**Background**

Packing halls that fill cartons at the end of a line still stack many pallets by hand. An operator with several such lines wants a palletizing robot arm, ready to stand on the floor and complete with a gripper for cartons. It runs the machines itself and pays for their repairs. The hall is dusty, at 5 to 40 °C, with 400 V three-phase supply and 6 bar air. A separate cabinet holds the controller.

**Goals**

- Carry 80 kg at the tool face, gripper included.
- Handle cartons of up to 30 kg, from 400 × 300 mm and 250 mm tall. On the pallet, three sides may already have a neighbour.
- Pick from a conveyor that slopes up to 10° toward the robot.
- Reach 1,500 mm from the swing axis with the tool face 600 mm above the floor, and 1,800 mm at 1,700 mm.
- Swing ±180°, and turn a carton a quarter turn either way.
- Top speeds: 170°/s on the arm's axes, 350°/s for turning the carton.
- Place within ±1 mm.

**Constraints**

- The tool face follows ISO 9409-1-80-6-M8.
- If power or air fails, neither arm nor carton may drop.
- If the control fails at top swing speed with full payload, a mechanical stop ends the swing within 20° past its range.
- Any motor can be changed on site without taking the arm apart, and its axis set back to zero without measuring equipment.
- Footprint on the floor within 700 mm square; whole machine under 950 kg.
- 400 machines a year, from a machine builder that buys castings and machines them. Its lathe takes pieces up to 500 mm long.

# The design

**What the arm has to bear**

The payload weighs 80 × 9.81 = 785 N. Stretched out level, it hangs 1.92 m from the shoulder and asks 1,500 N m. The links add about 1,550 N m by estimated masses (122 kg at 0.4 m, 75 kg at 1.15 m, 12 kg at 1.9 m). The shoulder therefore holds about 3,050 N m, and the elbow about 1,150 N m.

**Layout**

| Choice | Option | Verdict |
|---|---|---|
| Axes | Four axes, with rods that keep the flange level | Can't tilt. On a 10° slope the outer cups differ by 174 × tan 10° = 31 mm, and their rubber is 32 high |
| | Six axes | Nothing in the brief uses a forearm roll |
| | **Five axes** | Chosen |
| Mounting | Base on the floor | Shoulder at 540 mm: reach at the upper height is only 1,520 mm |
| | **Pedestal, 1,340 mm** | Shoulder at 1,880 mm: 1,710 mm low down, 2,060 mm high up. Its foot, 610 mm square, fits the footprint |
| Wrist motors | At the wrist | 12 kg × 9.81 × 1.05 m = 124 N m more on the elbow |
| | **Above the elbow** | Chosen; costs two long shafts and three mitre pairs |

The lower arm is 870 mm between axes. The forearm is 1,025 mm long and lies 210 mm above the elbow axis.

**Torque, axis by axis**

| Axis | Need, N m | Motor × ratio, N m | Reducer rated / peak, N m |
|---|---|---|---|
| Swing | 4,900 reaches top speed in 0.5 s (853 kg m², estimated) | 24 × 153 = 3,670; at peak 40 × 153 = 6,120 | 1,960 / 4,900 |
| Shoulder | 3,050 | 35 × 141 = 4,940 | 3,900 / 9,800 |
| Elbow | 1,150 | 16 × 141 = 2,260 | 1,600 / 4,000 |
| Pitch | 80 kg, 0.4 m out, at 0.5 g and 15° of tilt: about 240 | 4.5 × 120 = 540 | 410 / 1,000 |
| Turn | 1.7 kg m² to 6.1 rad/s in 0.5 s: about 20 | 4.5 × 62 = 280 | 170 / 410 |

All five reducers are cycloidal units with their own main bearings, which carry the links. Placing decides this: one arc-minute of play at 2,060 mm is already 0.6 mm. The swing reducer is hollow, so cables pass up the axis. Its motor stands beside the axis and drives through a 20:90 spur pair.

**Driving the wrist from above the elbow**

One motor turns a 38.1 × 3 tube, and the other a 17.5 × 1.5 tube inside it. The outer shaft is 841 mm long and the lathe takes 500, so both are tubes with welded, turned ends, ground after straightening. The inner shaft runs at 58.3 × 51 = 2,975 rpm. On its end bearings it whirls near 3,900 rpm (π² × 5.67 mm × 5,150 m/s ÷ (837 mm)²).

A forearm 45 K warmer grows 788 × 12 × 10⁻⁶ × 45 = 0.4 mm more than the steel. The rear bearing slides, and a wave spring takes up the play.

**Stopping a runaway past a full circle**

The turret's lug is 48 wide and the horn it meets is 32. Fixed, they would end the swing at 169°. So the horn belongs to a dog that slides: the lug pushes it 40 mm by 180°. Just short of 181° a steel tube in the dog meets the end of the slideway.

- The drive's peak pushes with 4,900 ÷ 0.204 = 24 kN. The tube yields at 173 mm² × 355 = 62 kN, so normal driving leaves it whole.
- A runaway brings ½ × 853 × 2.97² = 3.8 kJ, and a drive that still pushes with its motor's peak adds up to 6,120 × 0.25 = 1.5 kJ. The tube has 55 mm to fold, which ends at about 195°.
- At bare yield the tube's mean force is about 58 kN, or 3.2 kJ of the 5.3 kJ that may come. Work hardening and the dog's friction can't be relied on for so large a rest. Before release a stronger tube must take its place, to fold at a mean force of 1.2 × 5.3 ÷ 0.055 = 116 kN, since the inertia is estimated, and the stop must pass a drop test. Twice the force asks for a thicker lug and brakes the outstretched arm twice as hard, so arm, reducer bearings, dog, stop block and screws must be worked out anew. None of this is in the model yet: it still has the weaker tube and the thinner lug.

**Holding a carton from above and one side**

Six 80 mm cups lift 6 × 170 = 1,020 N. With a 30 kg carton and friction of 0.5 they hold (1,020 − 294) × 0.5 = 363 N sideways; 0.5 g asks 147 N. A jaw with four more cups grips the one free side and opens 50 mm away from it. It reaches 224 mm below the top cups' lips, short of a 250 mm carton's foot.

Without current the suction valves stay open, and without air the non-return valves keep the vacuum in until it leaks away through the cardboard. Every motor has a spring brake.

**Pieces, materials and processes**

At 400 a year patterns pay, so the hollow links are cast. They need draft, core openings and 3 mm of stock on machined faces.

| Pieces | Material | Process and what it asks |
|---|---|---|
| Pedestal | S235 | Cut plate, welded; base threads cut in a jig afterwards |
| Base | Cast iron | Sand-cast upright on one core |
| Turret, lower arm | Ductile iron | Sand-cast; the stop lug is bent with an estimated 220 MPa by the present crush tube, too near grey iron's strength; as drawn it would see 440 from one twice as strong, past common ductile iron's yield too |
| Elbow housing, adapter, forearm, wrist body, gear cover | Aluminium A356 | Sand-cast; iron would weigh over 2.6 times as much, far out |
| Motor plate, pitch cover | Aluminium 6061-T6 | Milled; turned |
| Swing disc, cable sleeve, tool flange, bearing cartridges | C45 | Turned, drilled |
| Gears | 16MnCr5 | Turned, hobbed, case-hardened, ground |
| Shaft ends and tubes | C45 or S355 | Ends turned, tubes sawn; welded, then ground |
| Cross shafts, idler stud | 42CrMo4 | Turned, ground |
| Stop block, dog; crush tubes | 42CrMo4; S355 | Milled; sawn |
| Brackets, panels | Mostly S235 | Laser-cut, bent |
| Gripper frame; jaw | Aluminium 6061 and 6063; stainless 304 | Sawn, milled; laser-cut, bent, welded |

Motors, reducers, mitre gears, bearings, seals, cups, rails, ejector and cylinder are bought.

**Cables up the axis**

Thirteen leads and tubes fill 48 % of the swing sleeve's 50 mm bore. They lie free for about 1.2 m, with a slack turn inside the base, so a half turn twists them 180 ÷ 1.2 = 150° a metre. Three end on the turret; the other ten follow the lower arm in one harness, with a loop at each joint. A conduit with the wires and two air tubes go on to the gripper.

**Assembly and repair**

The upturned turret takes the swing reducer on the bench. It goes onto the base, whose open underside admits the carrier's screws and the cable sleeve. That unit is bolted to the pedestal; shoulder, lower arm, elbow, forearm, wrist and gripper follow.

Each motor comes out with its own gear or pinion. The brakes sit in the motors, so the arm must be slung before a shoulder, elbow or pitch motor comes out. Setting pins through reamed holes in neighbouring links bring each axis back to zero; the tool turn uses a gauge with two pins.

**Check against the brief**

| Target | Verdict |
|---|---|
| 80 kg | Met at rest: 3,050 of 3,900 N m at the shoulder. The elbow housing's neck sees an estimated 100 MPa at peak against a yield of 165, which takes temper T6; this and the tilt ratings of the reducers' bearings are to be tested. Cast aluminium tires well below its yield, so the neck's life under repeated starts, and the reducers', must be worked out before release |
| Cartons | Met up to 30 kg while the program stays under 0.5 g. The top cups cover 330 × 254 mm, within the smallest carton's 400 × 300. The free side needs about 220 mm for the open jaw and its tubes. Large cartons, whose centre lies outside the cups' own, are to be tested. This gripper can't use the full 80 kg |
| 10° slope | Met: 15° either way, until the forearm rises more than 20° above level |
| Reach | Met: 1,710 and 2,060 mm |
| Swing ±180° | Met: the stop acts only just short of 181° |
| Quarter turn | Met exactly. The conduit sets this limit; the bare flange turns ±360° |
| 170°/s | Pitch met: 28.3 × 120 = 3,400 of 4,500 rpm, and 240 × 2.97 = 0.7 of 1.3 kW. The swing's drive reaches it (4,335 of 4,500 rpm), but with a carton 2.06 m out the limit of 0.5 g allows only 88°/s. Missed when lifting full load stretched out: the shoulder would need 3,050 × 2.97 = 9.1 kW of a 5.5 kW motor, the elbow 3.4 of 2.5. Question to the buyer, to be settled before release: is it enough to swing a carton far out at 88°/s, and to lift full load stretched out at 103°/s on the shoulder (5.5 ÷ 3.05 = 1.80 rad/s) and 125°/s on the elbow? If not, the gripper must hold more firmly and both motors must grow, which adds mass |
| 350°/s | Met: 3,640 of 4,500 rpm |
| ±1 mm | Not shown: the play and give of all joints must be added up, then tested |
| Tool face | Six M8 on an 80 mm circle and the 50 mm bore are met. The dowel hole is drawn at 8.02 mm and must come down to 8 H7, at most 8.015 |
| Power or air failure | Missed for the carton if air stays away: the brakes hold the arm, but the valves hold the carton only for a while. The brakes' torque and the vacuum's holding time are to be tested. Since cardboard leaks, the gripper also needs a support under the carton, or an air reserve that lasts until it is set down; neither is in the model yet |
| Runaway | Missed by the sum: the tube is folded up about 15° past the range and has then taken 3.2 of 5.3 kJ. Whether the stronger one takes all the energy is to be tested, and whether the arm bears the harder braking is to be worked out. Reducer, lug, dog and screws need inspection afterwards |
| Motor change and zeroing | Met, with the arm slung |
| Dust, 5 to 40 °C | Lip seals, O-rings and the sliding bearing provide for it; to be tested |
| Footprint | Met: 610 mm |
| Mass | Met: 830 kg, partly estimated |
| 400 a year, 500 mm lathe | Lathe met: the longest turned piece, the swing pinion, is 187 mm. The hours that 400 machines take are still to be worked out |

design.py (build123d, millimetres) builds the pieces and their assembly, and ends with product, the parts list, where each made piece names the folder of its shop programs. Its other words: bodies: what moves as one, the first standing still; joins: how the copies of a body hold; joints: a tree, each at 0 in the pose drawn; stops: copies that meet at the end of a range; couples: gears, screws, belts and cables; followers: pushed along until they touch; cables: drawn only; order: each copy with the way it comes from, and how far; show: about six seconds of the product at work; stands: false if it is held, hung or bolted down; mounted: what a wall, door or bench holds; pushed: stays until it is moved on; yearly: how many are made in a year; spec: the ratings, loads, sizes and flows of such a product; turn: leaves its place by turning; aside: pushed off its place meanwhile; drives: what moves each axis; tools: tool points with their payload. Part 1 of 6:

FILE: design.py
"""Five-axis palletizing arm for 80 kg, on a welded pedestal, with a vacuum carton gripper."""
import math
from bisect import bisect
from functools import cache
from itertools import accumulate
from typing import NamedTuple

from build123d import *


# ---------------------------------------------------------------- kinds of size

class Holes(NamedTuple):
    """Round cuts that run into a face: drill, tap, tap through, ream, pocket, or seat (to size, with a lead-in). A "face" or "groove" clears depth above it."""
    face: Plane
    spots: list
    d: float
    depth: float
    kind: str = "drill"
    cored: float = 0  # the opening that is there before the cut
    pitch: float = 0  # of a thread that isn't metric coarse


class Flats(NamedTuple):
    """Rectangles with round corners, milled down to a face from depth above it."""
    face: Plane
    spots: list
    w: float
    h: float
    depth: float
    r: float = 25


class Turned(NamedTuple):
    """Steps (diameter, where it ends) from start up the axis, grooves (diameter, from, to), and the ends of outside steps at which a cone leads a seal's lip on."""
    start: float
    outside: list
    inside: list = []
    grooves: list = []
    coned: list = []


class Dowels(NamedTuple):
    """ISO 8734, twice as long as thick."""
    d: float
    spots: list


class Lead(NamedTuple):
    """Its places in the bundle through the swing axis and in the harness, and its start on the connector plate if that isn't the main socket."""
    d: float
    finish: str
    in_loom: tuple
    in_harness: tuple = None
    start: tuple = None


class Teeth(NamedTuple):
    module: float
    count: int
    start: float
    end: float


class Key(NamedTuple):
    """DIN 6885 A, with the depths of its keyways."""
    w: float
    h: float
    length: float
    shaft: float
    hub: float


class Gear(NamedTuple):
    blank: Turned
    teeth: Teeth
    key: Key = None
    keyway: float = 0  # its length


class Motor(NamedTuple):
    """Lengths count from the flange's face."""
    flange: float
    plate: float
    frame: float
    brake_d: float
    brake: float
    cap_d: float
    cap: float
    pilot: float
    circle: float
    screw: int
    shaft_d: float
    shaft: float
    shoulder: float
    key: Key
    key_at: float
    tip: int
    plug: float


class Reducer(NamedTuple):
    """Lengths count from the face that the case's flange sits on."""
    flange_d: float
    case_d: float
    carrier_d: float
    pilot: float
    flange: float
    case: float
    out: float
    screw: int
    spots: list
    out_screw: int
    out_spots: list
    dowels: Dowels
    out_dowels: Dowels
    disc: float = 0  # the thickness of each cycloid disc
    throw: float = 0
    pin: float = 0


def up(z, x=0, y=0):
    return Plane((x, y, z), (1, 0, 0), (0, 0, 1))


def down(z, x=0, y=0):
    return Plane((x, y, z), (1, 0, 0), (0, 0, -1))


def near(y, x=0, z=0):
    return Plane((x, y, z), (1, 0, 0), (0, -1, 0))


def far(y, x=0, z=0):
    return Plane((x, y, z), (1, 0, 0), (0, 1, 0))


def rear(x, y=0, z=0):
    return Plane((x, y, z), (0, 1, 0), (1, 0, 0))


def front(x, y=0, z=0):
    return Plane((x, y, z), (0, 1, 0), (-1, 0, 0))


def polar(r, angle):
    return (r * math.cos(math.radians(angle)), r * math.sin(math.radians(angle)))


def ring(d, count, first=None):
    """A bolt circle; it straddles the x axis unless first is given."""
    return [polar(d / 2, (180 / count if first is None else first) + 360 * k / count) for k in range(count)]


def grid(xs, ys):
    return [(x, y) for x in xs for y in ys]


def corners(x, y):
    return grid((-x, x), (-y, y))


def oblong(x0, x1, y0, y1, r=0):
    return [(x0, y0, r), (x1, y0, r), (x1, y1, r), (x0, y1, r)]


def flipped(dowels):
    """The same dowels, seen from the other side of their joint."""
    return dowels._replace(spots=[(u, -v) for u, v in dowels.spots])


def driven(face, dowels, through=0):
    """The holes that dowels are driven into."""
    return Holes(face, dowels.spots, dowels.d - DOWEL_FIT, through or dowels.d + 1, "ream")


def sliding(face, dowels, through=0):
    """The holes that slide over them."""
    return Holes(face, dowels.spots, dowels.d + DOWEL_FIT, through or dowels.d + 1, "ream")


def mirrored(half):
    """An outline from its half on one side of the first axis."""
    return half + [(p[0], -p[1], *p[2:]) for p in half[::-1] if p[1]]


# ---------------------------------------------------------------- standards and fits

PITCH = {3: 0.5, 4: 0.7, 5: 0.8, 6: 1, 8: 1.25, 10: 1.5, 12: 1.75, 16: 2, 20: 2.5}  # ISO 261
CLEAR = {3: 3.4, 4: 4.5, 5: 5.5, 6: 6.6, 8: 9, 10: 11, 12: 13.5, 16: 20, 20: 22}  # ISO 273, but wider for M16
CAP_HEAD = {3: (5.5, 2.5), 4: (7, 3), 5: (8.5, 4), 6: (10, 5), 8: (13, 6), 10: (16, 8), 12: (18, 10)}  # ISO 4762: head, key
G14, G14_PITCH, G14_CLEAR = 13.16, 1.337, 13.5  # ISO 228 G1/4
G18, G18_PITCH = 9.73, 0.907  # ISO 228 G1/8
KEY_12, KEY_19, KEY_28 = Key(4, 4, 14, 2.5, 1.8), Key(6, 6, 25, 3.5, 2.8), Key(8, 7, 25, 4, 3.3)
KEY_30, KEY_35, KEY_80 = Key(6, 6, 14, 3.5, 2.8), Key(10, 8, 32, 5, 3.3), Key(8, 7, 20, 4, 3.3)
CLIP_12, CLIP_30 = (11.5, 1, 2.1, 3.3), (28.6, 1.5, 3.5, 5)  # DIN 471: groove, thickness, width, lug
BORE_CLIP, BORE_CLIP_GROOVE = (2, 4.8, 6.7), (2.15, 1.5)  # DIN 472 for 52 and 55: thickness, width, lug; the groove's width and depth
BEARINGS = {"6001": (12, 28, 8), "6801": (12, 21, 5), "6808": (40, 52, 7), "6816": (80, 100, 10), "6909": (45, 68, 12), "16006": (30, 55, 9)}  # ISO 15
FLOATING = ("6801", "6808", "6816", "6909", "16006")  # bearings of these sizes have a ring that slides in its seat
SEALED = {"6801": " 2RS", "6816": " 2RS", "6909": " 2RZ"}  # greased for life, as the 6001 is; the swing's two stand above the level in its gear room
SEAL_40, SEAL_50, SEAL_60, SHAFT_SEAL, TRUNNION_SEAL = (40, 62, 7), (50, 72, 8), (60, 80, 8), (40, 50, 7), (40, 52, 5)  # DIN 3760
CORD, CORD_GROOVE = 2.5, (3.4, 2)  # O-rings, and their face grooves' width and depth
MID = [(0, 0)]
PRESS = 0.01  # on a shaft (k5), or off a bearing's seat (N7)
WARM_PRESS = 0.025  # off the seat of a C3 bearing in aluminium (P7), which is still tight at 45 K warmer
DOWEL_FIT = 0.02  # a dowel's hole is reamed so much under where it is driven in, and over where it slides
SLIP, WIDE_SLIP = 0.05, 0.12  # off a spigot that slides in, and off one that a casting takes
LEAD = 0.5  # lead-in chamfers
LIP_CONE = (3.5, 1.8)  # DIN 3760: length, and rise
STOCK = 3  # on the machined faces of castings
DRAFT = 1.2
SHEET, BEND_R = 3.04, 4
PANEL_T, PANEL_R = 4.76, 6  # sheet that carries threads or cables
CLIP_W, CLIP_T, CLIP_LINER, CLIP_LEG = 20, 1, 2.5, 11  # DIN 3016 P-clips: the band's width and thickness, its rubber, and from the bundle to the screw
LOOM_CLIP, BRANCH_CLIP = 38, 29  # each closes 1 under the size of its tightly laid leads
ZERO_PIN, SMALL_ZERO_PIN = 8, 6  # an axis stands at its zero when a setting pin goes through the reamed holes of both its links
ZERO_PLATE, ZERO_SCREWS = (28, 16, 1.52), grid((-8, 8), [0])  # the plates by whose edges it is brought there

# ---------------------------------------------------------------- axes and pose

PEDESTAL_H = 1340
SHOULDER_OUT, SHOULDER_UP = 145, 540
ARM_L = 870
FOREARM_UP, FOREARM_L = 210, 1025
FLANGE_DOWN = 175
LEAN = 21  # the lower arm, forward of upright
DROOP = 65  # the forearm, below level

# ---------------------------------------------------------------- pedestal

PEDESTAL_W, PEDESTAL_WALL, PEDESTAL_TOP = 455, 9.53, 31.5
FOOT_W, FOOT_T = 610, 19.05
WALL_H = PEDESTAL_H - PEDESTAL_TOP - FOOT_T
VENT_D = 200
ANCHORS = corners(268, 268) + corners(268, 180) + corners(180, 268)
BASE_BOLTS = corners(198, 180) + corners(115, 200)
BASE_DOWELS = grid([-200], (-125, 125))
TRAY_X, TRAY_Z, TRAY_POST = 108, 776, (56, 26, 132)
TRAY_SCREWS = grid([0], (-20, 50))
TOP_CUTS = {
    "base bolts": Holes(up(PEDESTAL_TOP), BASE_BOLTS, 20, PEDESTAL_TOP, "tap through"),
    "dowel holes": Holes(up(PEDESTAL_TOP), BASE_DOWELS, 12 - DOWEL_FIT, PEDESTAL_TOP, "ream"),
}
FRONT_WALL_CUTS = {"tray screws": Holes(up(PEDESTAL_WALL, TRAY_X, TRAY_Z - FOOT_T), TRAY_SCREWS, 8, PEDESTAL_WALL, "tap through")}

# ---------------------------------------------------------------- motors and reducers

BIG_MOTOR = Motor(180, 16, 94, 168, 178, 84, 212, 114.3, 200, 12, 35, 50, 4, KEY_35, 28, 8, 40)
ELBOW_MOTOR = Motor(130, 12, 105, 120, 160, 84, 190, 110, 145, 8, 28, 45, 4, KEY_28, 26, 8, 40)
WRIST_MOTOR = Motor(100, 10, 110, 96, 155, 70, 182, 95, 115, 6, 19, 58, 24, KEY_19, 41, 6, 22)
SMALL_PLUG = 22
SOCKET_OUT, SOCKET_DEEP = 16, 10
PLUG_REACH = 1.4  # of an angled plug, in diameters
CARRIER_THREAD = 25
SWING_TOP_SCREWS = [polar(137.5, side + a) for side in (90, 270) for a in range(-30, 31, 12)]
SWING_UNDER_SCREWS = [polar(137.5, end + a) for end in (0, 180) for a in range(-36, 37, 24)]  # from below, where cheek and tower stand over the flange
SWING = Reducer(300, 250, 226, 16, 22, 48, 54, 12, SWING_UNDER_SCREWS, 12, ring(190, 12), Dowels(10, [polar(137.5, 156)]), Dowels(10, [(95, 0)]))
SHOULDER = Reducer(320, 264, 240, 21, 30, 67, 75, 12, ring(286, 16), 12,
                   [polar(r, third + a) for third in (60, 180, 300) for r, a in ((105, -18), (105, -6), (105, 6), (105, 18), (82, -9), (82, 9))],
                   Dowels(10, [(143, 0)]), Dowels(10, [polar(105, 150)]), 20, 1.8, 8)
ELBOW = Reducer(240, 196, 172, 20, 22, 50, 57, 10, ring(218, 16), 10, [polar(r, third + a) for third in (60, 180, 300) for r, a in ((72, -16), (72, 0), (72, 16), (52, 0))],
                Dowels(8, [(109, 0)]), Dowels(8, [polar(72, 150)]), 15, 1.3, 6)
WRIST = Reducer(176, 130, 112, 30, 14, 24, 26, 6, ring(160, 12), 8, ring(90, 10), Dowels(6, [(-80, 0)]), Dowels(6, [(-45, 0)]))
TOOL = Reducer(132, 100, 80, 16, 10, 12, 15, 6, ring(117, 8), 8, ring(36, 8), Dowels(6, [(0, -58.5)]), Dowels(8, [polar(31, 60), polar(31, 180)]))
SWING_RATIO, WRIST_RATIO, TOOL_RATIO, RING_PINS = 34, 60, 51, 40
TWO_STAGE = (SHOULDER, ELBOW)
HUB_GAP = 7  # from a motor's face to its input gear
SEAL_DOWN = 21  # from a motor's face to the floor of its seal's seat
WEEP = 6  # the groove or hole that drains the pocket between a motor and that seal

# ---------------------------------------------------------------- gears and shafts

SWING_PINION = Gear(Turned(0, [(50, 80), (45 - PRESS, 155), (44, 187)], [(35, 43), (9, 81), (14.5, 187)], [(34, 147, 163), (43, 38, 43)], [80]), Teeth(2, 20, 163, 187), KEY_35, 39)
CENTRE_GEAR = Gear(Turned(0, [(184, 20), (86, 26)], [(80 - 2 * PRESS, 26)]), Teeth(2, 90, 0, 20), KEY_80, 26)
SHOULDER_INPUT = Gear(Turned(0, [(50, 58), (30, 136)], [(35, 43), (9, 81), (14.5, 136)], [(23, 103, 118), (43, 38, 43)], [58]), Teeth(1.5, 18, 118, 136), KEY_35, 39)
ELBOW_INPUT = Gear(Turned(0, [(40, 50), (20, 101)], [(28, 38), (9, 101)], [(15, 72, 85), (35, 33, 38)], [50]), Teeth(1, 18, 85, 101), KEY_28, 34)
SHOULDER_PLANET, ELBOW_PLANET = Teeth(1.5, 63, 57, 71), Teeth(1, 63, 41, 53)
WRIST_PINION = Gear(Turned(0, [(44, 16), (31, 36)], [(19, 36)]), Teeth(2, 20, 0, 16), KEY_19, 36)
PITCH_WHEEL = Gear(Turned(0, [(84, 14), (35, 18)], [(30, 18)]), Teeth(2, 40, 0, 14), KEY_30, 18)
TURN_PINION = Gear(Turned(0, [(58, 16), (31, 36)], [(19, 36)]), Teeth(2, 27, 0, 16), KEY_19, 36)
TURN_WHEEL = Gear(Turned(0, [(70, 13), (15, 15)], [(12, 15)]), Teeth(2, 33, 0, 13), KEY_12, 15)
CROSS_GEAR = Gear(Turned(0, [(39, 13), (17, 15)], [(12, 15)]), Teeth(1.5, 24, 0, 13), KEY_12, 15)
IDLER = Gear(Turned(0, [(60, 12)], [(24, 2), (28 - PRESS, 12)]), Teeth(1.5, 38, 0, 12))
# Mitre gears count from the point where their axes meet: module, teeth, face width, bore, dish, web, hub and its end, boss and its end, key
PITCH_MITRE = (2, 30, 10, 30, 41, 32, 45, 46, 36, 50, KEY_30)
TURN_MITRE = (2, 18, 7, 12, 20, 13, 24, 26, 15, 28, KEY_12)
PITCH_TIP, TURN_TIP = 28, 10.5  # from that point to the shafts' ends
# The long shafts are tubes with welded ends, since the lathe takes 500 mm
# Each is straightened after welding, and its journals, seats and seal tracks are then ground in one holding. The tracks are induction-hardened to 52 HRC and plunge-ground
PITCH_STUB = Turned(0, [(30 + PRESS, 31), (34, 33), (SHAFT_SEAL[0], 50), (36, 75), (32, 95)], [(21, 5), (19, 95)], [(CLIP_30[0], 2.4, 4)], [33, 50])
TURN_STUB = Turned(0, [(12 + PRESS, 22.5), (14.5, 24.5), (16, 37), (14.4, 52)], [], [(CLIP_12[0], 1.4, 2.5)])
PITCH_TUBE, TURN_TUBE = (38.1, 3), (17.462, 1.5)  # on its two bearings the turn shaft whirls at 3900 rpm, and runs at 2975 at most
PITCH_SEAT, TURN_SEAT = 4, 2.5  # from a shaft's end to its gear
PITCH_KEY_AT, TURN_KEY_AT, CENTRE_KEY_AT = 13, 10, 12
CROSS_L = 95
CROSS_SHAFT = Turned(0, [(12 + PRESS, 25.5), (15.875, 69.5), (12 + PRESS, CROSS_L)], [], [(CLIP_12[0], 1.4, 2.5), (CLIP_12[0], CROSS_L - 2.5, CROSS_L - 1.4)])
IDLER_DOWN = CROSS_GEAR.teeth.module * (CROSS_GEAR.teeth.count + IDLER.teeth.count) / 2
CARTRIDGE_D, CASE_FLOOR = 42, 82  # the floor of the wrist's gear case, from the arm's middle plane
CARTRIDGE = Turned(28, [(40 - 2 * PRESS, 51), (CARTRIDGE_D - SLIP / 2, CASE_FLOOR), (62, 88)], [(28, 36), (24, 80), (28, 88)])
CARTRIDGE_FLATS, CARTRIDGE_SCREWS = 44, grid((-25.5, 25.5), [0])
CARTRIDGE_CUTS = {
    "flats": Flats(up(CASE_FLOOR - 1), grid([0], (-CARTRIDGE_FLATS / 2 - 10, CARTRIDGE_FLATS / 2 + 10)), 70, 20, 7, 8),
    "screw holes": Holes(up(88), CARTRIDGE_SCREWS, CLEAR[4], 6),
}
CROSS_KEYS = (TURN_KEY_AT, CROSS_L - TURN_KEY_AT)
IDLER_STUD = Turned(-14, [(12 + PRESS, 0), (16, 10), (12 + PRESS, 20.5)], [], [(CLIP_12[0], 18, 19.1)])

# ---------------------------------------------------------------- base

BASE_PARTING, BASE_FOOT, BASE_TOP = 12, 31, 184
BOLT_SEAT = 29
BASE_PLAN = mirrored([(-208, 60, 60), (-223, 100, 40), (-223, 223, 36), (-88, 223, 40), (-55, 208, 60), (55, 208, 60), (88, 223, 40), (223, 223, 36)])
DRUM = [(0, 20), (192, 20), (192, BASE_FOOT - 1), (182, BASE_FOOT + 2, 6), (176, BASE_TOP + STOCK), (0, BASE_TOP + STOCK)]
DRUM_ROOM = [(0, -10), (160, -10), (168, 40, 10), (164, 130, 10), (141, 148, 6), (141, 195), (0, 195)]
BASE_RIB = (170, 228, 204, 172, 18)  # root, foot, top, height, thickness
NECK_W, NECK_TOP = 280, 170
BOX_X, BOX_END, BOX_W, BOX_LOW, BOX_TOP = 236, 375, 304, 7, 213
BOX_WALL, BOX_ROOM = 12, (244, 34, 186)  # the opening's width, floor and ceiling
NECK_ROOM = (216, 36, 138)
DISC_SCREWS = ring(320, 12)
PLATE_Z, PLATE_W, PLATE_H = 110, 288, 196
PLATE_SCREWS = grid((-134, 134), (-80, 0, 80))
DISC_DOWELS = Dowels(12, [(0, 160)])
STOP_SEAT, STOP_ENDS, STOP_FOOT_X = NECK_TOP - 2, (-121, 121), 167  # the stop block is fastened on both sides of its slideway
STOP_FOOT_SCREWS, STOP_BACK_SCREWS = grid([STOP_FOOT_X], STOP_ENDS), grid([234], (*STOP_ENDS, -85, 85))
STOP_SCREWS, STOP_DOWELS = STOP_FOOT_SCREWS + STOP_BACK_SCREWS, Dowels(16, grid([STOP_FOOT_X], (-100, 100)))
BOX_STEP, BOX_STEP_TOP, SWING_ZERO = oblong(241, 292, -50, 50, 6), 239, [(255, 0)]
BOX_PLUG, BOX_THREADS = (300, -100), grid([360], (-138, -46, 46, 138))
EARTH_FACE, LOOM_FACE = rear(BOX_X + 16, -40, 160), rear(BOX_X + 16, 0, 160)
# The loom's bracket hangs from the box's front wall into the neck: its edges, head, drop and reach
LOOM_BRACKET, LOOM_SCREWS, LOOM_CLIP_AT = (-14, 46, 12, 35, 64), grid((-2, 34), [0]), (25, 50)
LOOM_SHELF = near(-LOOM_BRACKET[3] - PANEL_T)
LOOM_BRACKET_CUTS = {"clip screws": Holes(LOOM_SHELF, [(LOOM_CLIP / 2 + CLIP_LEG, -z) for z in LOOM_CLIP_AT], 8, PANEL_T, "tap through")}
BASE_CUTS = {
    "mounting face": Flats(down(0), MID, 470, 470, STOCK + 1),
    "top face": Holes(up(BASE_TOP), MID, 366, STOCK + 1, "face", 276),
    "register": Holes(up(BASE_TOP), MID, 288, 8, "seat", 280),
    "disc screws": Holes(up(BASE_TOP), DISC_SCREWS, 12, 22, "tap"),
    "bolt seats": Holes(up(BOLT_SEAT), BASE_BOLTS, 40, STOCK, "face", 20),
    "bolt holes": Holes(up(BASE_FOOT), BASE_BOLTS, CLEAR[20], BASE_FOOT),
    "dowel holes": Holes(down(0), BASE_DOWELS, 12 + DOWEL_FIT, BASE_FOOT, "ream"),
    "disc dowel": driven(up(BASE_TOP), DISC_DOWELS),
    "stop seat": Flats(up(STOP_SEAT, 208), MID, 60, NECK_W + 10, STOCK, 8),
    "seats for the stop's feet": Flats(up(STOP_SEAT, 175), grid([0], (-121, 121)), 50, 58, STOCK, 8),
    **{f"seat for the stop's {name} flank": Flats(up(STOP_SEAT).rotated((0, 0, side * 29)), [(190, -side * 14)], 24, 70, STOCK, 8) for name, side in (("near", -1), ("far", 1))},
    "room for the stop's front": Flats(up(STOP_SEAT, 183), MID, 20, 140, BASE_TOP + STOCK - STOP_SEAT, 8),
    "room for the stop's back": Flats(up(STOP_SEAT, 233.5), grid([0], (-104, 104)), 20, 80, BOX_TOP + 1 - STOP_SEAT, 9),
    "stop screws": Holes(up(STOP_SEAT), STOP_SCREWS, 10, 22, "tap"),
    "stop dowels": driven(up(STOP_SEAT), STOP_DOWELS),
    "zero hole": Holes(up(BOX_STEP_TOP), SWING_ZERO, ZERO_PIN, 14, "ream"),
    "breather seat": Holes(up(BOX_TOP - 1), [BOX_PLUG], 54, 2, "face"),
    "breather": Holes(up(BOX_TOP - 1), [BOX_PLUG], 16, BOX_WALL - 1, "tap through"),
    "accessory threads": Holes(up(BOX_TOP), BOX_THREADS, 6, 10, "tap"),
    "loom bracket screws": Holes(LOOM_FACE, LOOM_SCREWS, 6, 13, "tap"),
    "earth thread": Holes(EARTH_FACE, MID, 6, 13, "tap"),
    "plate face": Flats(rear(BOX_END, 0, PLATE_Z), MID, 340, 240, 8),
    "plate screws": Holes(rear(BOX_END, 0, PLATE_Z), PLATE_SCREWS, 6, 15, "tap"),
}
DISC_T = 27
SWING_SEAT = BASE_TOP + DISC_T - 3 + SWING.out
SWING_DISC = Turned(-6, [(288 - WIDE_SLIP, 0), (346, DISC_T)], [(60, DISC_T - 3), (SWING.carrier_d, DISC_T)])
SLEEVE_RING, SLEEVE_RING_Z = 56, 46  # the O-ring between the sleeve and the reducer's bore
SLEEVE = Turned(-6, [(88, 0), (60 - SLIP, 166)], [(50, 166)], [(SLEEVE_RING, SLEEVE_RING_Z - CORD_GROOVE[0] / 2, SLEEVE_RING_Z + CORD_GROOVE[0] / 2)], [166])
SLEEVE_SCREWS = ring(75, 4)
GREASE_WAY, GREASE_WAY_D = polar(66, 60), 8  # through the disc and the reducer's carrier: the gear room is filled and drained from below
DISC_CUTS = {
    "rim holes": Holes(up(DISC_T), DISC_SCREWS, CLEAR[12], DISC_T),
    "carrier holes": Holes(down(SWING_DISC.start), SWING.out_spots, CLEAR[12], 30),
    "base dowel": sliding(up(DISC_T), DISC_DOWELS, DISC_T),
    "carrier dowel": driven(up(DISC_T - 3), flipped(SWING.out_dowels), DISC_T - 3 - SWING_DISC.start),
    "sleeve screws": Holes(down(SWING_DISC.start), SLEEVE_SCREWS, 5, 12, "tap"),
    "grease port": Holes(down(SWING_DISC.start, *GREASE_WAY), MID, G14, 10, "tap", pitch=G14_PITCH),
    "grease way": Holes(down(SWING_DISC.start, *GREASE_WAY), MID, GREASE_WAY_D, 30),
}
# The turret's lug pushes the dog along its block. Just past 180 degrees of swing a steel tube in the dog meets the block's end, and bears the drive's peak torque unharmed.
STOP_PLAN, STOP_H, STOP_GRIP = mirrored([(175, 54, 9), (152, 96, 4), (152, 132, 4), (170, 160, 4), (226, 160, 4), (242, 130, 4), (242, 74, 4), (236, 66, 4)]), 50, 43
DOG_X, DOG_TRAVEL, DOG_PLAY = 204, 43, 0.5
DOG_FOOT, DOG_NECK, DOG_HORN = (44, 84, 41, 2), (28, 80, 56, 6.5), (28, 32, 82, 3)  # across, along, top, corner
CRUSH_TUBE, CRUSH_Z = (25.4, 2.4, 90), 21.5  # diameter, wall, length
FOLD_ROOM, CRUSH_SEAT = (38, 29), (25.6, 3)  # diameter, depth
SLIDEWAY_L = DOG_FOOT[1] + 2 * (DOG_TRAVEL + CRUSH_TUBE[2] - FOLD_ROOM[1] - CRUSH_SEAT[1])
STOP_CUTS = {
    "slideway": Flats(down(DOG_FOOT[2] + DOG_PLAY, DOG_X), MID, DOG_FOOT[0] + DOG_PLAY, SLIDEWAY_L, DOG_FOOT[2] + DOG_PLAY, DOG_NECK[3]),
    "slot": Flats(up(DOG_FOOT[2], DOG_X), MID, DOG_NECK[0] + 2 * DOG_PLAY, SLIDEWAY_L - 6, STOP_H - DOG_FOOT[2], DOG_NECK[3]),
    "counterbores": Holes(up(STOP_H), STOP_FOOT_SCREWS, 18, STOP_H - STOP_GRIP, "pocket"),
    "open counterbores": Flats(up(STOP_GRIP, 5), STOP_BACK_SCREWS, 28, 18, STOP_H - STOP_GRIP, 8),
    "screw holes": Holes(down(0), STOP_SCREWS, CLEAR[10], STOP_GRIP),
    "dowel holes": sliding(down(0), STOP_DOWELS),
}
DOG_ENDS = {"near": near(-DOG_FOOT[1] / 2, 0, CRUSH_Z), "far": far(DOG_FOOT[1] / 2, 0, CRUSH_Z)}
DOG_CUTS = {
    **{f"{side} room for the folds": Holes(face, MID, *FOLD_ROOM, "pocket") for side, face in DOG_ENDS.items()},
    **{f"{side} tube seat": Holes(face.offset(-FOLD_ROOM[1]), MID, *CRUSH_SEAT, "pocket") for side, face in DOG_ENDS.items()},
}
# Places on the connector plate, across and up from its middle
MAIN_SOCKET, SOCKET_CUT, SOCKET_SCREWS = (-62, 8), (86, 71), corners(55, 32.5)  # EN 175301-801 housing, size 32 B
BUS_ELBOW, BASE_AIR = (-104, -60), grid((-66, -38), [-56])
GREASE_INLET, INLET_HEAD = (-10, -56), 13
HATCH, HATCH_CUT, HATCH_SCREWS = (60, 0), (84, 124), corners(49, 60)
BOARD_AT, BOARD, BOARD_SCREWS = (0, 24), (72, 56, 1.6), corners(31, 23)
BOARD_PLUGS = [(18, 16), (-10, 16)]  # battery, encoders
CONNECTOR_CUTS = {
    "socket screws": Holes(up(PANEL_T, *MAIN_SOCKET), SOCKET_SCREWS, 5, PANEL_T, "tap through"),
    "cover screws": Holes(up(PANEL_T, *HATCH), HATCH_SCREWS, 4, PANEL_T, "tap through"),
}
BATTERY_AT, BATTERY, BATTERY_SCREWS = (0, -36), (56, 34, 18), grid((-33, 33), [0])

# ---------------------------------------------------------------- turret

DECK_R, SKIRT_R, SKIRT_LOW = 215, 172, 228
DECK_SIDE = [(-240, 254), (272, 254), (272, 268), (222, 291, 20), (-240, 291)]
DECK_NOSE = [(-231, 0), (-227, -142, 30), (-120, -150), (-120, 90), (-228, 84, 20)]
DECK_TAIL = mirrored([(150, 100), (266, 44, 20), (270, 0)])
FIXTURE_HOLES = [(-135, -145), (-165, 108), (165, -108), (165, 108)]
DECK_HOLES = grid((-30, 30), [-196])
PLATEAU_R, PLATEAU_LOW, PLATEAU_TOP = 160, 260, 332
PLATEAU = mirrored([(-116, 0), (-111, 218), (-73, 218), (-70, 178, 8), (95, 178, 8), (98, 218), (136, 218), (141, 0)])
LIFT_Y, LIFT_X, LIFT_Z = 215, (-92, 117), 296
DECK_SEAT = 325
CHEEK_NEAR, CHEEK_FAR, SHOULDER_MOTOR_Y, SHOULDER_MOTOR_TURN = -30, 25, -45, -65
CHEEK = [(0, CHEEK_NEAR), (160, CHEEK_NEAR, 7), (160.6, 0), (160, CHEEK_FAR + STOCK), (0, CHEEK_FAR + STOCK)]
CHEEK_ROOM = [(0, -14), (126, -14, 8), (129, 32), (0, 32)]
CHEEK_LEG = [(-280, 470), (-225, 354, 30), (-220, 280), (-46, 280), (-46, 425, 25), (20, 446), (20, 474), (-100, 520)]
BUTTRESS = [(275, -229, -165, -134, 72, 4, 0), (345, -237, -188, -108, 44, 4, 0), (380, -253, -204, -92, 22, 4, 0), (425, -276, -228, -74, 20, 4, 0), (470, -296, -255, -52, 20, 4, 0), (525, -304, -280, -27, 18, 4, 0)]
SHELF = oblong(-245, -60, 406, 419, 5)
CHEEK_RIB = oblong(-14, 14, 90, 158, 6)
NOSE_RIB = [(-228, 362), (-272, 302, 8), (-228, 280)]
STOP_LUG, STOP_LUG_W = oblong(-230.5, -199, SKIRT_LOW - 2 * STOCK, 270), 48
CHEEK_LUG, CHEEK_LUG_Y = [(-219, 660), (-142, 660), (-142, 750, 6), (-219, 744, 6)], 22
SHOULDER_ZERO, ELBOW_ZERO = (194, -20), (-148, -31)  # from each axis, along the upright arm and toward its back; the forearm is level
SWING_MOTOR_X = SWING_PINION.teeth.module * (SWING_PINION.teeth.count + CENTRE_GEAR.teeth.count) / 2
TOWER_TOP, TOWER_HEAD, TOWER_W = 478, 438, 186
PAD_EDGE = 26  # nearer the cheek the tower's top is cast low, since no cutter gets there
TOWER = [(0, 320), (62, 320), (60, 334), (48, 340, 8), (48, 430, 8), (62, 445), (0, 445)]
TOWER_RIBS, TOWER_CROSS_RIB, TOWER_PLUG = (-58, 58), (370, 380), 412
PINION_BEARING_Z = 378  # it takes the long pinion's tooth load off the motor's shaft
# That bearing is sealed and shuts the gear room. Between it and the motor's seal lies a small room of stiff grease, whose two ports are just under the lip
SWING_SEAL_Z, SEAL_WAY_Z, TOWER_WEEP, TOWER_BOSS = 418, 428, 430, 68
TOWER_LUG_X, TOWER_LUG_Z, TOWER_LUG_Y = 214, 403, 14
LEAD_GUARD, LEAD_GUARD_SCREWS = [(184, 298, 3), (240, 298, 6), (240, 346, 6), (213, 346, 6), (213, 434, 3), (184, 434, 3)], grid([203], (TOWER_LUG_Z - 9, TOWER_LUG_Z + 9))
HARNESS_FOOT, HARNESS_PAD = up(PLATEAU_TOP - 6, -12, 184), [(-46, 150), (22, 150), (20, 206, 6), (-44, 206, 6)]
CLIP_FOOT, CLIP_SPACER = up(PLATEAU_TOP - 6, HARNESS_FOOT.origin.X + BRANCH_CLIP / 2 + CLIP_LEG, 160), (18, 4.8, 10)  # diameter, wall, length
GEAR_ROOM_TOP, SLEEVE_BOSS = 312, 345
GEAR_ROOM = [(0, 218), (155, 218), (155, SWING_SEAT - STOCK), (121, SWING_SEAT - STOCK), (119, GEAR_ROOM_TOP, 10), (0, GEAR_ROOM_TOP)]
CENTRE_GEAR_Z = GEAR_ROOM_TOP - CENTRE_GEAR.keyway
JUNCTION_PAD, JUNCTION, JUNCTION_SCREWS = near(-31, -122, 369), (80, 47, 72), grid((-28, 28), [0])
JUNCTION_PLUG, JUNCTION_SOCKETS = 15, [(-22, -26), (-8, -8), (6, 10)]  # M12 circular; trunk, swing encoder, shoulder encoder
SHOULDER_FACE = far(CHEEK_FAR, -SHOULDER_OUT, SHOULDER_UP)
SHOULDER_PAD = Plane(near(SHOULDER_MOTOR_Y, -SHOULDER_OUT, SHOULDER_UP).location * Rot(0, 0, SHOULDER_MOTOR_TURN))
SWING_PAD = up(TOWER_TOP, SWING_MOTOR_X)
TURRET_PLUGS = [near(-TOWER_BOSS, SWING_MOTOR_X, TOWER_PLUG), near(CHEEK_NEAR - 4, -SHOULDER_OUT - 48, SHOULDER_UP + 104), up(PLATEAU_TOP - 1, -52, 90), far(TOWER_BOSS, SWING_MOTOR_X, TOWER_PLUG)]


def motor_pad(name, face, motor, cored=0):
    return {
        f"{name} motor pad": Holes(face, MID, motor.circle + 3.4 * motor.screw, STOCK + 3, "face", cored),
        f"{name} motor register": Holes(face, MID, motor.pilot, 4, "seat", cored),
        f"{name} motor screws": Holes(face, ring(motor.circle, 4), motor.screw, round(1.85 * motor.screw), "tap"),
    }


def motor_seat(name, face, motor, seal, seal_down, wall):
    """A motor's pad, and the seat of the seal under it."""
    return {
        **motor_pad(name, face, motor),
        f"{name} seal seat": Holes(face.offset(-4), MID, seal[1], seal_down - 4, "seat"),
        f"{name} gear passage": Holes(face.offset(-seal_down), MID, seal[1] - 12, wall - seal_down, "pocket"),
    }


def weep_groove(face, motor, seal, turn=0):
    """It runs downhill in a motor's pad, from the seal's seat out past the flange's edge."""
    inner, outer = seal[1] / 2 - WEEP, motor.flange / 2 + 2 * WEEP
    along = outer - inner
    return Flats(face.offset(-WEEP), [polar(inner + along / 2, turn)], *((WEEP, along) if turn % 180 else (along, WEEP)), WEEP, WEEP / 2 - LEAD)


def grease_port(face, depth):
    """Takes a DIN 906 M10x1 plug."""
    return Holes(face, MID, 10, depth, "tap through", pitch=1)


def grease_ports(faces, depth):
    return {f"grease {name}": grease_port(face, depth) for name, face in zip(("inlet", "outlet"), faces)}


TURRET_CUTS = {
    "stop lug": Flats(down(SKIRT_LOW, -215), MID, 50, STOP_LUG_W + 14, 9, 8),
    "skirt": Holes(down(SKIRT_LOW), MID, 2 * SKIRT_R + 10, 2 * STOCK + 1, "face", 300),
    "swing reducer face": Holes(down(SWING_SEAT), MID, SWING.flange_d + 4, STOCK + 1, "face", 236),
    "swing register": Holes(down(SWING_SEAT), MID, SWING.case_d, SWING.pilot + 2, "seat", 238),
    "centre bearing seat": Holes(down(GEAR_ROOM_TOP), MID, BEARINGS["6816"][1], 10, "seat"),  # the bearing slides into it
    "bearing relief": Holes(down(GEAR_ROOM_TOP + 10), MID, 92, 4, "pocket"),
    "sleeve seal seat": Holes(down(GEAR_ROOM_TOP + 14), MID, SEAL_60[1], SEAL_60[2], "seat"),
    "sleeve passage": Holes(down(GEAR_ROOM_TOP + 22), MID, 64, 13, "pocket"),
    "swing screw holes": Holes(down(SWING_SEAT), SWING_TOP_SCREWS, CLEAR[12], PLATEAU_TOP - SWING_SEAT),
    "swing screw seats": Holes(up(DECK_SEAT), SWING_TOP_SCREWS, 22, 8, "face", 13),
    "swing screws": Holes(down(SWING_SEAT), SWING.spots, 12, 22, "tap"),
    "swing dowel": driven(down(SWING_SEAT), SWING.dowels),
    "swing zero hole": Holes(down(DECK_SIDE[0][1]), SWING_ZERO, ZERO_PIN, 25, "ream"),
    "shoulder dowel": driven(SHOULDER_FACE, SHOULDER.dowels),
    "shoulder zero hole": Holes(far(CHEEK_LUG_Y, SHOULDER_ZERO[1] - SHOULDER_OUT, SHOULDER_UP + SHOULDER_ZERO[0]), MID, ZERO_PIN, 2 * CHEEK_LUG_Y, "ream"),
    "zero plate screws": Holes(near(-CHEEK_LUG_Y, -194, 725).rotated((0, 90, 0)), ZERO_SCREWS, 3, 6, "tap"),
    "guard screws": Holes(near(-TOWER_LUG_Y), LEAD_GUARD_SCREWS, 5, 9, "tap"),
    "harness foot": Holes(HARNESS_FOOT, MID, 38, 6, "face"),
    "harness foot thread": Holes(HARNESS_FOOT, MID, 8, 14, "tap"),
    "clip foot": Holes(CLIP_FOOT, MID, 21, 6, "face"),
    "clip foot thread": Holes(CLIP_FOOT, MID, 8, 15, "tap"),
    "junction box screws": Holes(JUNCTION_PAD, JUNCTION_SCREWS, 8, 14, "tap"),
    "fixture holes": Holes(up(DECK_SIDE[-1][1]), FIXTURE_HOLES, 9, 38),
    "deck holes": Holes(up(DECK_SIDE[-1][1]), DECK_HOLES, 11, 38),
    **motor_pad("swing", SWING_PAD, BIG_MOTOR, 54),
    "swing seal way": Holes(SWING_PAD.offset(-4), MID, SEAL_50[1] + 4, TOWER_TOP - 4 - SEAL_WAY_Z, "pocket", 54),
    "swing seal seat": Holes(up(SEAL_WAY_Z, SWING_MOTOR_X), MID, SEAL_50[1], SEAL_WAY_Z - SWING_SEAL_Z, "seat", 54),
    "swing gear passage": Holes(up(SWING_SEAL_Z, SWING_MOTOR_X), MID, BEARINGS["6909"][1] - 2 * PRESS, SWING_SEAL_Z - PINION_BEARING_Z, "seat", 54),
    "swing motor pad": Flats(up(TOWER_TOP, PAD_EDGE + TOWER_W / 2 - 0.5), MID, TOWER_W, TOWER_W + 54, STOCK + 3),
    **motor_seat("shoulder", SHOULDER_PAD, BIG_MOTOR, SEAL_50, SEAL_DOWN, 33),
    "shoulder weep groove": weep_groove(SHOULDER_PAD, BIG_MOTOR, SEAL_50),
    "shoulder reducer face": Holes(SHOULDER_FACE, MID, 326, STOCK + 1, "face", 250),
    "shoulder register": Holes(SHOULDER_FACE, MID, SHOULDER.case_d, SHOULDER.pilot + 2, "seat", 252),
    "shoulder screws": Holes(SHOULDER_FACE, SHOULDER.spots, 12, 25, "tap"),
    "open screw holes": Holes(SHOULDER_FACE, SHOULDER.spots[8:], 10.2, CHEEK_FAR - CHEEK_NEAR + 2),
    **{f"{side} lifting pads": Flats(face, grid(LIFT_X, [0]), 60, 90, STOCK + 1) for side, face in (("near", near(-LIFT_Y, 0, LIFT_Z)), ("far", far(LIFT_Y, 0, LIFT_Z)))},
    **{f"{side} lifting holes": Holes(face, grid(LIFT_X, (-19, 19)), 12, 20, "tap") for side, face in (("near", near(-LIFT_Y, 0, LIFT_Z)), ("far", far(LIFT_Y, 0, LIFT_Z)))},
    "harness thread": Holes(rear(TOWER_LUG_X, 0, TOWER_LUG_Z), MID, 8, 14, "tap"),
    "accessory thread": Holes(near(-TOWER_W / 2, SWING_MOTOR_X - 9, TOWER_TOP - 9), MID, 6, 10, "tap"),
    **grease_ports(TURRET_PLUGS[::3], 36),
    "swing weep hole": Holes(far(TOWER_BOSS, SWING_MOTOR_X, TOWER_WEEP), MID, WEEP, 34),
    "swing grease outlet": grease_port(TURRET_PLUGS[2], 19),
    "shoulder grease port": grease_port(TURRET_PLUGS[1], 22),
}

# ---------------------------------------------------------------- lower arm: x along it, y toward its back, z away from the cheek

ARM_PARTING, ARM_WALL = 150, 11
ARM_ROWS = [(x, y0, y1, z0, z1, 5, ARM_PARTING) for x, y0, y1, z0, z1 in (
    (30, -150, 150, 100, 196), (120, -136, 132, 99, 204), (230, -113, 106, 97, 212), (340, -110, 96, 97, 214),
    (500, -112, 90, 97, 214), (620, -114, 90, 97, 212), (740, -118, 102, 97, 206), (850, -126, 124, 98, 200))]
SHOULDER_OUTPUT = CHEEK_FAR + SHOULDER.out
ELBOW_MOTOR_Y, ELBOW_SEAT = 35, 88
ELBOW_OUTPUT = ELBOW_SEAT + ELBOW.out
HUB_FLOOR = 24
ARM_CLAMP_Z = 215  # the clamps' bosses and both hubs' rims lie in one plane, on which the arm is milled
LOW_HUB = [(0, 95), (157.5, 95, 6), (159, ARM_PARTING), (157.5, ARM_CLAMP_Z, 10), (0, ARM_CLAMP_Z)]
LOW_HUB_DISH = [(0, SHOULDER_OUTPUT + HUB_FLOOR + 2), (134, SHOULDER_OUTPUT + HUB_FLOOR + 2, 12), (141, 225), (0, 225)]
TOP_HUB = [(0, 92), (135, 92, 4), (137, ARM_PARTING), (134, 176, 20), (108, ARM_CLAMP_Z, 10), (0, ARM_CLAMP_Z)]
TOP_HUB_DISH = [(0, ELBOW_OUTPUT + HUB_FLOOR + 2), (92, ELBOW_OUTPUT + HUB_FLOOR + 2, 6), (98, 225), (0, 225)]
TOP_HUB_ROOM = [(0, 85), (125, 85), (123, 126, 4), (103, 128, 3), (102, ELBOW_OUTPUT - 4), (0, ELBOW_OUTPUT - 4)]
CORE_HOLES, CORE_HOLE_D = [(302, -4), (562, -14)], 76
ARM_PADS, ARM_PAD_Z = [oblong(182, 248, -66, 48, 14), oblong(655, 745, -66, 22, 18)], 94
ARM_PLATES = [down(ARM_PAD_Z, 227, -41), down(ARM_PAD_Z, 696, -22)]
ARM_LUGS = [oblong(196, 230, 80, 120, 8), oblong(625, 668, 70, 110, 8)]
ARM_CLAMPS = [(300, 0), (550, 10)]
ARM_PLUGS = [up(SHOULDER_OUTPUT + HUB_FLOOR), up(ELBOW_OUTPUT + HUB_FLOOR, ARM_L)]
ARM_CUTS = {
    "shoulder register": Holes(down(95), MID, SHOULDER.carrier_d, SHOULDER_OUTPUT - 95, "seat"),
    "shoulder screw holes": Holes(down(SHOULDER_OUTPUT), SHOULDER.out_spots, CLEAR[12], HUB_FLOOR + 2),
    "elbow register": Holes(down(ELBOW_OUTPUT - 4, ARM_L), MID, ELBOW.carrier_d, 4, "seat"),
    "room for the gear screw": Holes(down(ELBOW_OUTPUT, ARM_L), MID, 30, 7, "pocket"),
    "elbow screw holes": Holes(down(ELBOW_OUTPUT, ARM_L), ELBOW.out_spots, CLEAR[10], HUB_FLOOR + 2),
    "shoulder dowel": driven(down(SHOULDER_OUTPUT), flipped(SHOULDER.out_dowels)),
    "elbow dowel": driven(down(ELBOW_OUTPUT, ARM_L), flipped(ELBOW.out_dowels)),
    "zero holes": Holes(down(ARM_PAD_Z), [(SHOULDER_ZERO[0], -SHOULDER_ZERO[1]), (ARM_L + ELBOW_ZERO[0], -ELBOW_ZERO[1])], ZERO_PIN, 9, "ream"),
    **{f"zero plate screws {k + 1}": Holes(face, ZERO_SCREWS, 3, 6, "tap") for k, face in enumerate(ARM_PLATES)},
    "accessory threads": Holes(down(ARM_PAD_Z), [(232, 20), (232, 6), (200, 4)], 5, 8, "tap"),
    "shoulder screw seats": Holes(ARM_PLUGS[0], MID, 236, STOCK, "face"),
    "elbow screw seats": Holes(ARM_PLUGS[1], MID, 168, STOCK, "face"),
    "shoulder grease port": grease_port(ARM_PLUGS[0], HUB_FLOOR),
    "elbow grease port": grease_port(ARM_PLUGS[1], HUB_FLOOR - 7),
    "clamp threads": Holes(up(ARM_CLAMP_Z), ARM_CLAMPS, 8, 17, "tap through"),
}

# ---------------------------------------------------------------- elbow housing: origin on the elbow axis, the forearm toward -x

NOSE_X, GEAR_CASE_X, WRIST_MOTOR_X = -275, -135, -115
ELBOW_DISC = [(0, ELBOW_MOTOR_Y - STOCK), (86, ELBOW_MOTOR_Y - STOCK), (92, 40), (131, 40, 5), (129, ELBOW_SEAT + STOCK), (0, ELBOW_SEAT + STOCK)]
ELBOW_ROOM = [(0, 60), (93, 60, 5), (95, 95), (0, 95)]
BARREL = [(0, NOSE_X - STOCK), (96, NOSE_X - STOCK), (96, -228, 8), (116, -220, 6), (118, -160, 12), (70, -143), (0, -143)]
NOSE_ROOM = [(0, NOSE_X - 10), (72, NOSE_X - 10), (72, -262), (78, -250), (78, -205, 10), (0, -205)]
SPUR_ROOM = [(0, -176), (36, -176, 3), (42, -187, 3), (96, -187, 8), (96, -166, 8), (48, -156), (48, -125), (0, -125)]
GEAR_CASE = mirrored([(-92, 115, 24), (0, 118), (28, 116, 22)])
GEAR_CASE_R = 72
ELBOW_NECK = [(z, x0, x1, y0, y1, 5, 0) for z, x0, x1, y0, y1 in (
    (-50, -117, -105, -36, 70), (-20, -135, -105, -57, 83), (28, -174, -100, -68, 83), (62, -200, -94, -74, 83), (86, -218, -130, -76, 83), (110, -223, -138, -76, 83), (160, -218, -142, -76, 83))]
ELBOW_CHEEK, ELBOW_CHEEK_Y = [(-100, 0), (-126, 0), (-190, 110), (-190, 180), (-158, 180), (-142, 145, 30), (-8, 128), (-8, 100)], (42, 84)  # it ties the barrel to the top of the disc, behind the wrist motors
WEB_POCKET, WEB_T = [(-136, 12, 6), (-188, 76, 10), (-140, 76, 10), (-124, 56, 10)], 32
GUARD = [(113, -56), (128, -56), (130, 44), (111, 44)]
ZERO_LUG = [(-50, -116), (-50, -160, 6), (-12, -160, 4), (-12, -140, 8), (12, -140, 8), (12, -160, 4), (40, -160, 6), (40, -116)]
ZERO_LUG_Y = (20, 46)
ELBOW_PLATES = [near(ZERO_LUG_Y[0], 16, -128), near(ZERO_LUG_Y[0], 26, -148)]
ELBOW_POSTS = [[(-184, 310), (-156, 310), (-156, 402, 8), (-104, 406, 4), (-104, 426, 4), (-182, 426, 6)], [(-228, 295), (-202, 295), (-204, 388, 5), (-226, 388, 5)]]
WRIST_CENTRES = WRIST_PINION.teeth.module * (WRIST_PINION.teeth.count + PITCH_WHEEL.teeth.count) / 2
WRIST_MOTORS = [polar(WRIST_CENTRES, 120), polar(WRIST_CENTRES, 240)]  # pitch, tool turn
PINION_WAY = TURN_PINION.blank.outside[0][0] + 4
MOTOR_PLATE_SCREWS = grid((-62, 2), (-109, 109)) + grid([52], (-32, 32))
MOTOR_PLATE_DOWELS = grid([-30], (-109, 109))
SIDE_PAD_X, SIDE_PAD_Y, SIDE_SCREWS = -185, 121, grid([0], (-22, 22))
ADAPTER_SCREWS = ring(176, 12)
NOSE_DOWELS, ROOT_DOWELS = Dowels(8, [(86, 0)]), Dowels(8, [(70, 0)])  # they keep the pitch axis parallel to the elbow's
REAR_BEARING_X, REAR_SEAL_X = -187, -200

# The warm forearm grows 0.4 more than the steel shafts. The rear bearing slides, and a wave spring under it draws the pitch shaft against its front bearing's shoulder
WAVE_SPRING, SPRING_ROOM = (47, 54.5, 0.5), 3  # bore, outside, strip; its height as fitted
ELBOW_FACE, ELBOW_PAD = far(ELBOW_SEAT), near(ELBOW_MOTOR_Y)
NOSE_FACE, CASE_FACE = front(NOSE_X, 0, FOREARM_UP), rear(GEAR_CASE_X, 0, FOREARM_UP)
NEAR_PAD, FAR_PAD = near(-SIDE_PAD_Y, SIDE_PAD_X, FOREARM_UP), far(SIDE_PAD_Y, SIDE_PAD_X, FOREARM_UP)
ELBOW_PLUG = near(ELBOW_MOTOR_Y, 0, 76)
ELBOW_CUTS = {
    "reducer face": Holes(ELBOW_FACE, MID, 270, STOCK + 1, "face", 170),
    "reducer register": Holes(ELBOW_FACE, MID, ELBOW.case_d, ELBOW.pilot + 2, "seat", 184),
    "reducer screws": Holes(ELBOW_FACE, ELBOW.spots, 10, 26, "tap"),
    **motor_seat("elbow", ELBOW_PAD, ELBOW_MOTOR, SEAL_40, SEAL_DOWN - 3, 27),
    **{f"{side} weep groove": weep_groove(ELBOW_PAD, ELBOW_MOTOR, SEAL_40, turn) for side, turn in (("front", 180), ("lower", 270))},
    "open screw holes": Holes(ELBOW_FACE, [(u, v) for u, v in ELBOW.spots if u > 0 and v < 100], 8.5, ELBOW_SEAT - ELBOW_DISC[2][1]),
    "grease port": grease_port(ELBOW_PLUG, 25),
    "nose face": Holes(NOSE_FACE, MID, 236, STOCK + 4, "face", 136),
    "nose register": Holes(NOSE_FACE, MID, 150, 7, "seat", 142),
    "adapter screws": Holes(NOSE_FACE, ADAPTER_SCREWS, 8, 19, "tap"),
    "gear case face": Flats(CASE_FACE, [(-36, 0)], 134, 246, 8),
    "gear case lobe": Holes(CASE_FACE, MID, 2 * GEAR_CASE_R + 6, 8, "face", 50),
    "bearing seat": Holes(rear(REAR_BEARING_X + 11, 0, FOREARM_UP), MID, BEARINGS["16006"][1], 11 + SPRING_ROOM, "seat"),
    "shaft seal seat": Holes(rear(REAR_BEARING_X - SPRING_ROOM, 0, FOREARM_UP), MID, SHAFT_SEAL[1], REAR_BEARING_X - SPRING_ROOM - REAR_SEAL_X, "seat"),
    "shaft passage": Holes(rear(REAR_SEAL_X, 0, FOREARM_UP), MID, 44, 7, "pocket"),
    "reducer dowel": driven(ELBOW_FACE, ELBOW.dowels),
    "nose dowel": driven(NOSE_FACE, NOSE_DOWELS),
    "motor plate screws": Holes(CASE_FACE, MOTOR_PLATE_SCREWS, 6, 13, "tap"),
    "harness thread": Holes(far(16, -170, 412), [(0, 0), (-45, 36)], 8, 32, "tap through"),
    "zero hole": Holes(far(ZERO_LUG_Y[1], ELBOW_ZERO[1], ELBOW_ZERO[0]), MID, ZERO_PIN, ZERO_LUG_Y[1] - ZERO_LUG_Y[0], "ream"),
    **{f"zero plate screws {k + 1}": Holes(face, ZERO_SCREWS, 3, 6, "tap") for k, face in enumerate(ELBOW_PLATES)},
    "motor plate dowels": Holes(CASE_FACE, MOTOR_PLATE_DOWELS, 6 - DOWEL_FIT, 12, "ream"),
    **{f"{side} pad": Flats(face, MID, 60, 96, STOCK + 1) for side, face in (("near", NEAR_PAD), ("far", FAR_PAD))},
    **{f"{side} pad screws": Holes(face, SIDE_SCREWS, 8, 16, "tap") for side, face in (("near", NEAR_PAD), ("far", FAR_PAD))},
}
MOTOR_PLATE_T = WRIST_MOTOR_X - GEAR_CASE_X
MOTOR_PLATE_PLUGS = [up(MOTOR_PLATE_T, 33, y) for y in (-20, 20)]
MOTOR_PLATE_CUTS = {
    "motor registers": Holes(up(MOTOR_PLATE_T), WRIST_MOTORS, WRIST_MOTOR.pilot, 4, "seat"),
    "pinion passages": Holes(up(MOTOR_PLATE_T - 4), WRIST_MOTORS, PINION_WAY, MOTOR_PLATE_T - 3, "pocket"),
    "motor screws": Holes(up(MOTOR_PLATE_T), [(x + u, y + v) for x, y in WRIST_MOTORS for u, v in ring(WRIST_MOTOR.circle, 4)], 6, 12, "tap"),
    "screw holes": Holes(up(MOTOR_PLATE_T), MOTOR_PLATE_SCREWS, CLEAR[6], MOTOR_PLATE_T),
    "dowel holes": Holes(up(MOTOR_PLATE_T), MOTOR_PLATE_DOWELS, 6 + DOWEL_FIT, MOTOR_PLATE_T, "ream"),
    **grease_ports(MOTOR_PLATE_PLUGS, MOTOR_PLATE_T),
}
# User plate, from the near pad: rearward and up
USER_PLATE = (-16, 170, -70, 150)
USER_FLANGE, USER_ROOF = (76, 96), (110, 60, 160)  # width and top; width and ends
USER_TONGUE = (38, 110, -250)  # its sides, the second beside the elbow motor, whose flange passes it by 10, and its lower end
USER_SOCKET, USER_AIR = (62, 40), grid((-30, 10), [40])
BRACKET = (36, 30, 154, 162, 156, 106)  # half width, head, drop, reach, length of the toe, where it starts
BRACKET_CUTS = {"clamp thread": Holes(near(BRACKET[2], 100, 134), MID, 8, PANEL_T, "tap through")}

# ---------------------------------------------------------------- forearm: origin at the wrist centre, the elbow toward +x

ROOT_X, ROOT_T, ROOT_D = 640, 20, 164
ADAPTER_L = FOREARM_L + NOSE_X - ROOT_X
ADAPTER_FLANGE = 14
ADAPTER = Turned(-5, [(110 - WIDE_SLIP, 0), (161, ADAPTER_L - ADAPTER_FLANGE), (192, ADAPTER_L), (150 - WIDE_SLIP, ADAPTER_L + 5)], [(100, 34), (134, ADAPTER_L + 5)])
ROOT_SCREWS = [polar(70, quarter + a) for quarter in range(45, 360, 90) for a in (-14, 0, 14)]
ROOT_FLAT = 60
FOREARM_ROWS = [(10, -45, 45, -44, 44, 2.6, 0), (66, -47, 47, -43, 46, 2.6, 0), (120, -48, 48, -38, 51, 2.6, 0), (185, -52, 52, -48, 54, 2.2, 0), (290, -53, 53, -52, 53, 2, 0),
                (430, -56, 56, -56, 55, 2, 0), (530, -65, 65, -66, 64, 2, 0), (626, -80, 80, -80, 80, 2, 0)]
FOREARM_ROOM = [(0, -62), (29, -62), (29, -34), (33, -30), (33, 42, 4), (18, 42), (18, 76), (29, 82), (29, 135, 40), (42, 210, 40), (46, 430, 40), (51, 520, 40), (51, ROOT_X + 10), (0, ROOT_X + 10)]
HEAD_NEAR, HEAD_FAR = -50, 54
HEAD = [(0, HEAD_NEAR - STOCK), (50, HEAD_NEAR - STOCK), (56, -42, 8), (56, 28, 8), (75, 42, 4), (75, HEAD_FAR + STOCK), (0, HEAD_FAR + STOCK)]
HEAD_ROOM = [(0, -60), (20, -60), (20, -32), (34, -32, 4), (34, 47), (32, 49), (32, 64), (0, 64)]
FOREARM_LUGS, LUG_TOP = grid((226, 421), [0]), 72
END_CAP = (65, 8, -36)  # diameter, width, seat
FRONT_BEARING_X, FRONT_SEAL_X, TRUNNION_Y = PITCH_MITRE[9], 72, -42.5
FOREARM_PAD = oblong(60, 100, -17, 17, 5)
PITCH_ZERO = [(80, 0)]  # the holes line up with the flange square to the forearm
PITCH_COLLAR, TURN_COLLAR = PITCH_STUB.outside[-2][1], TURN_STUB.outside[-2][1]
PITCH_SHAFT_L = FOREARM_L + REAR_BEARING_X + PITCH_STUB.outside[0][1] - PITCH_TIP
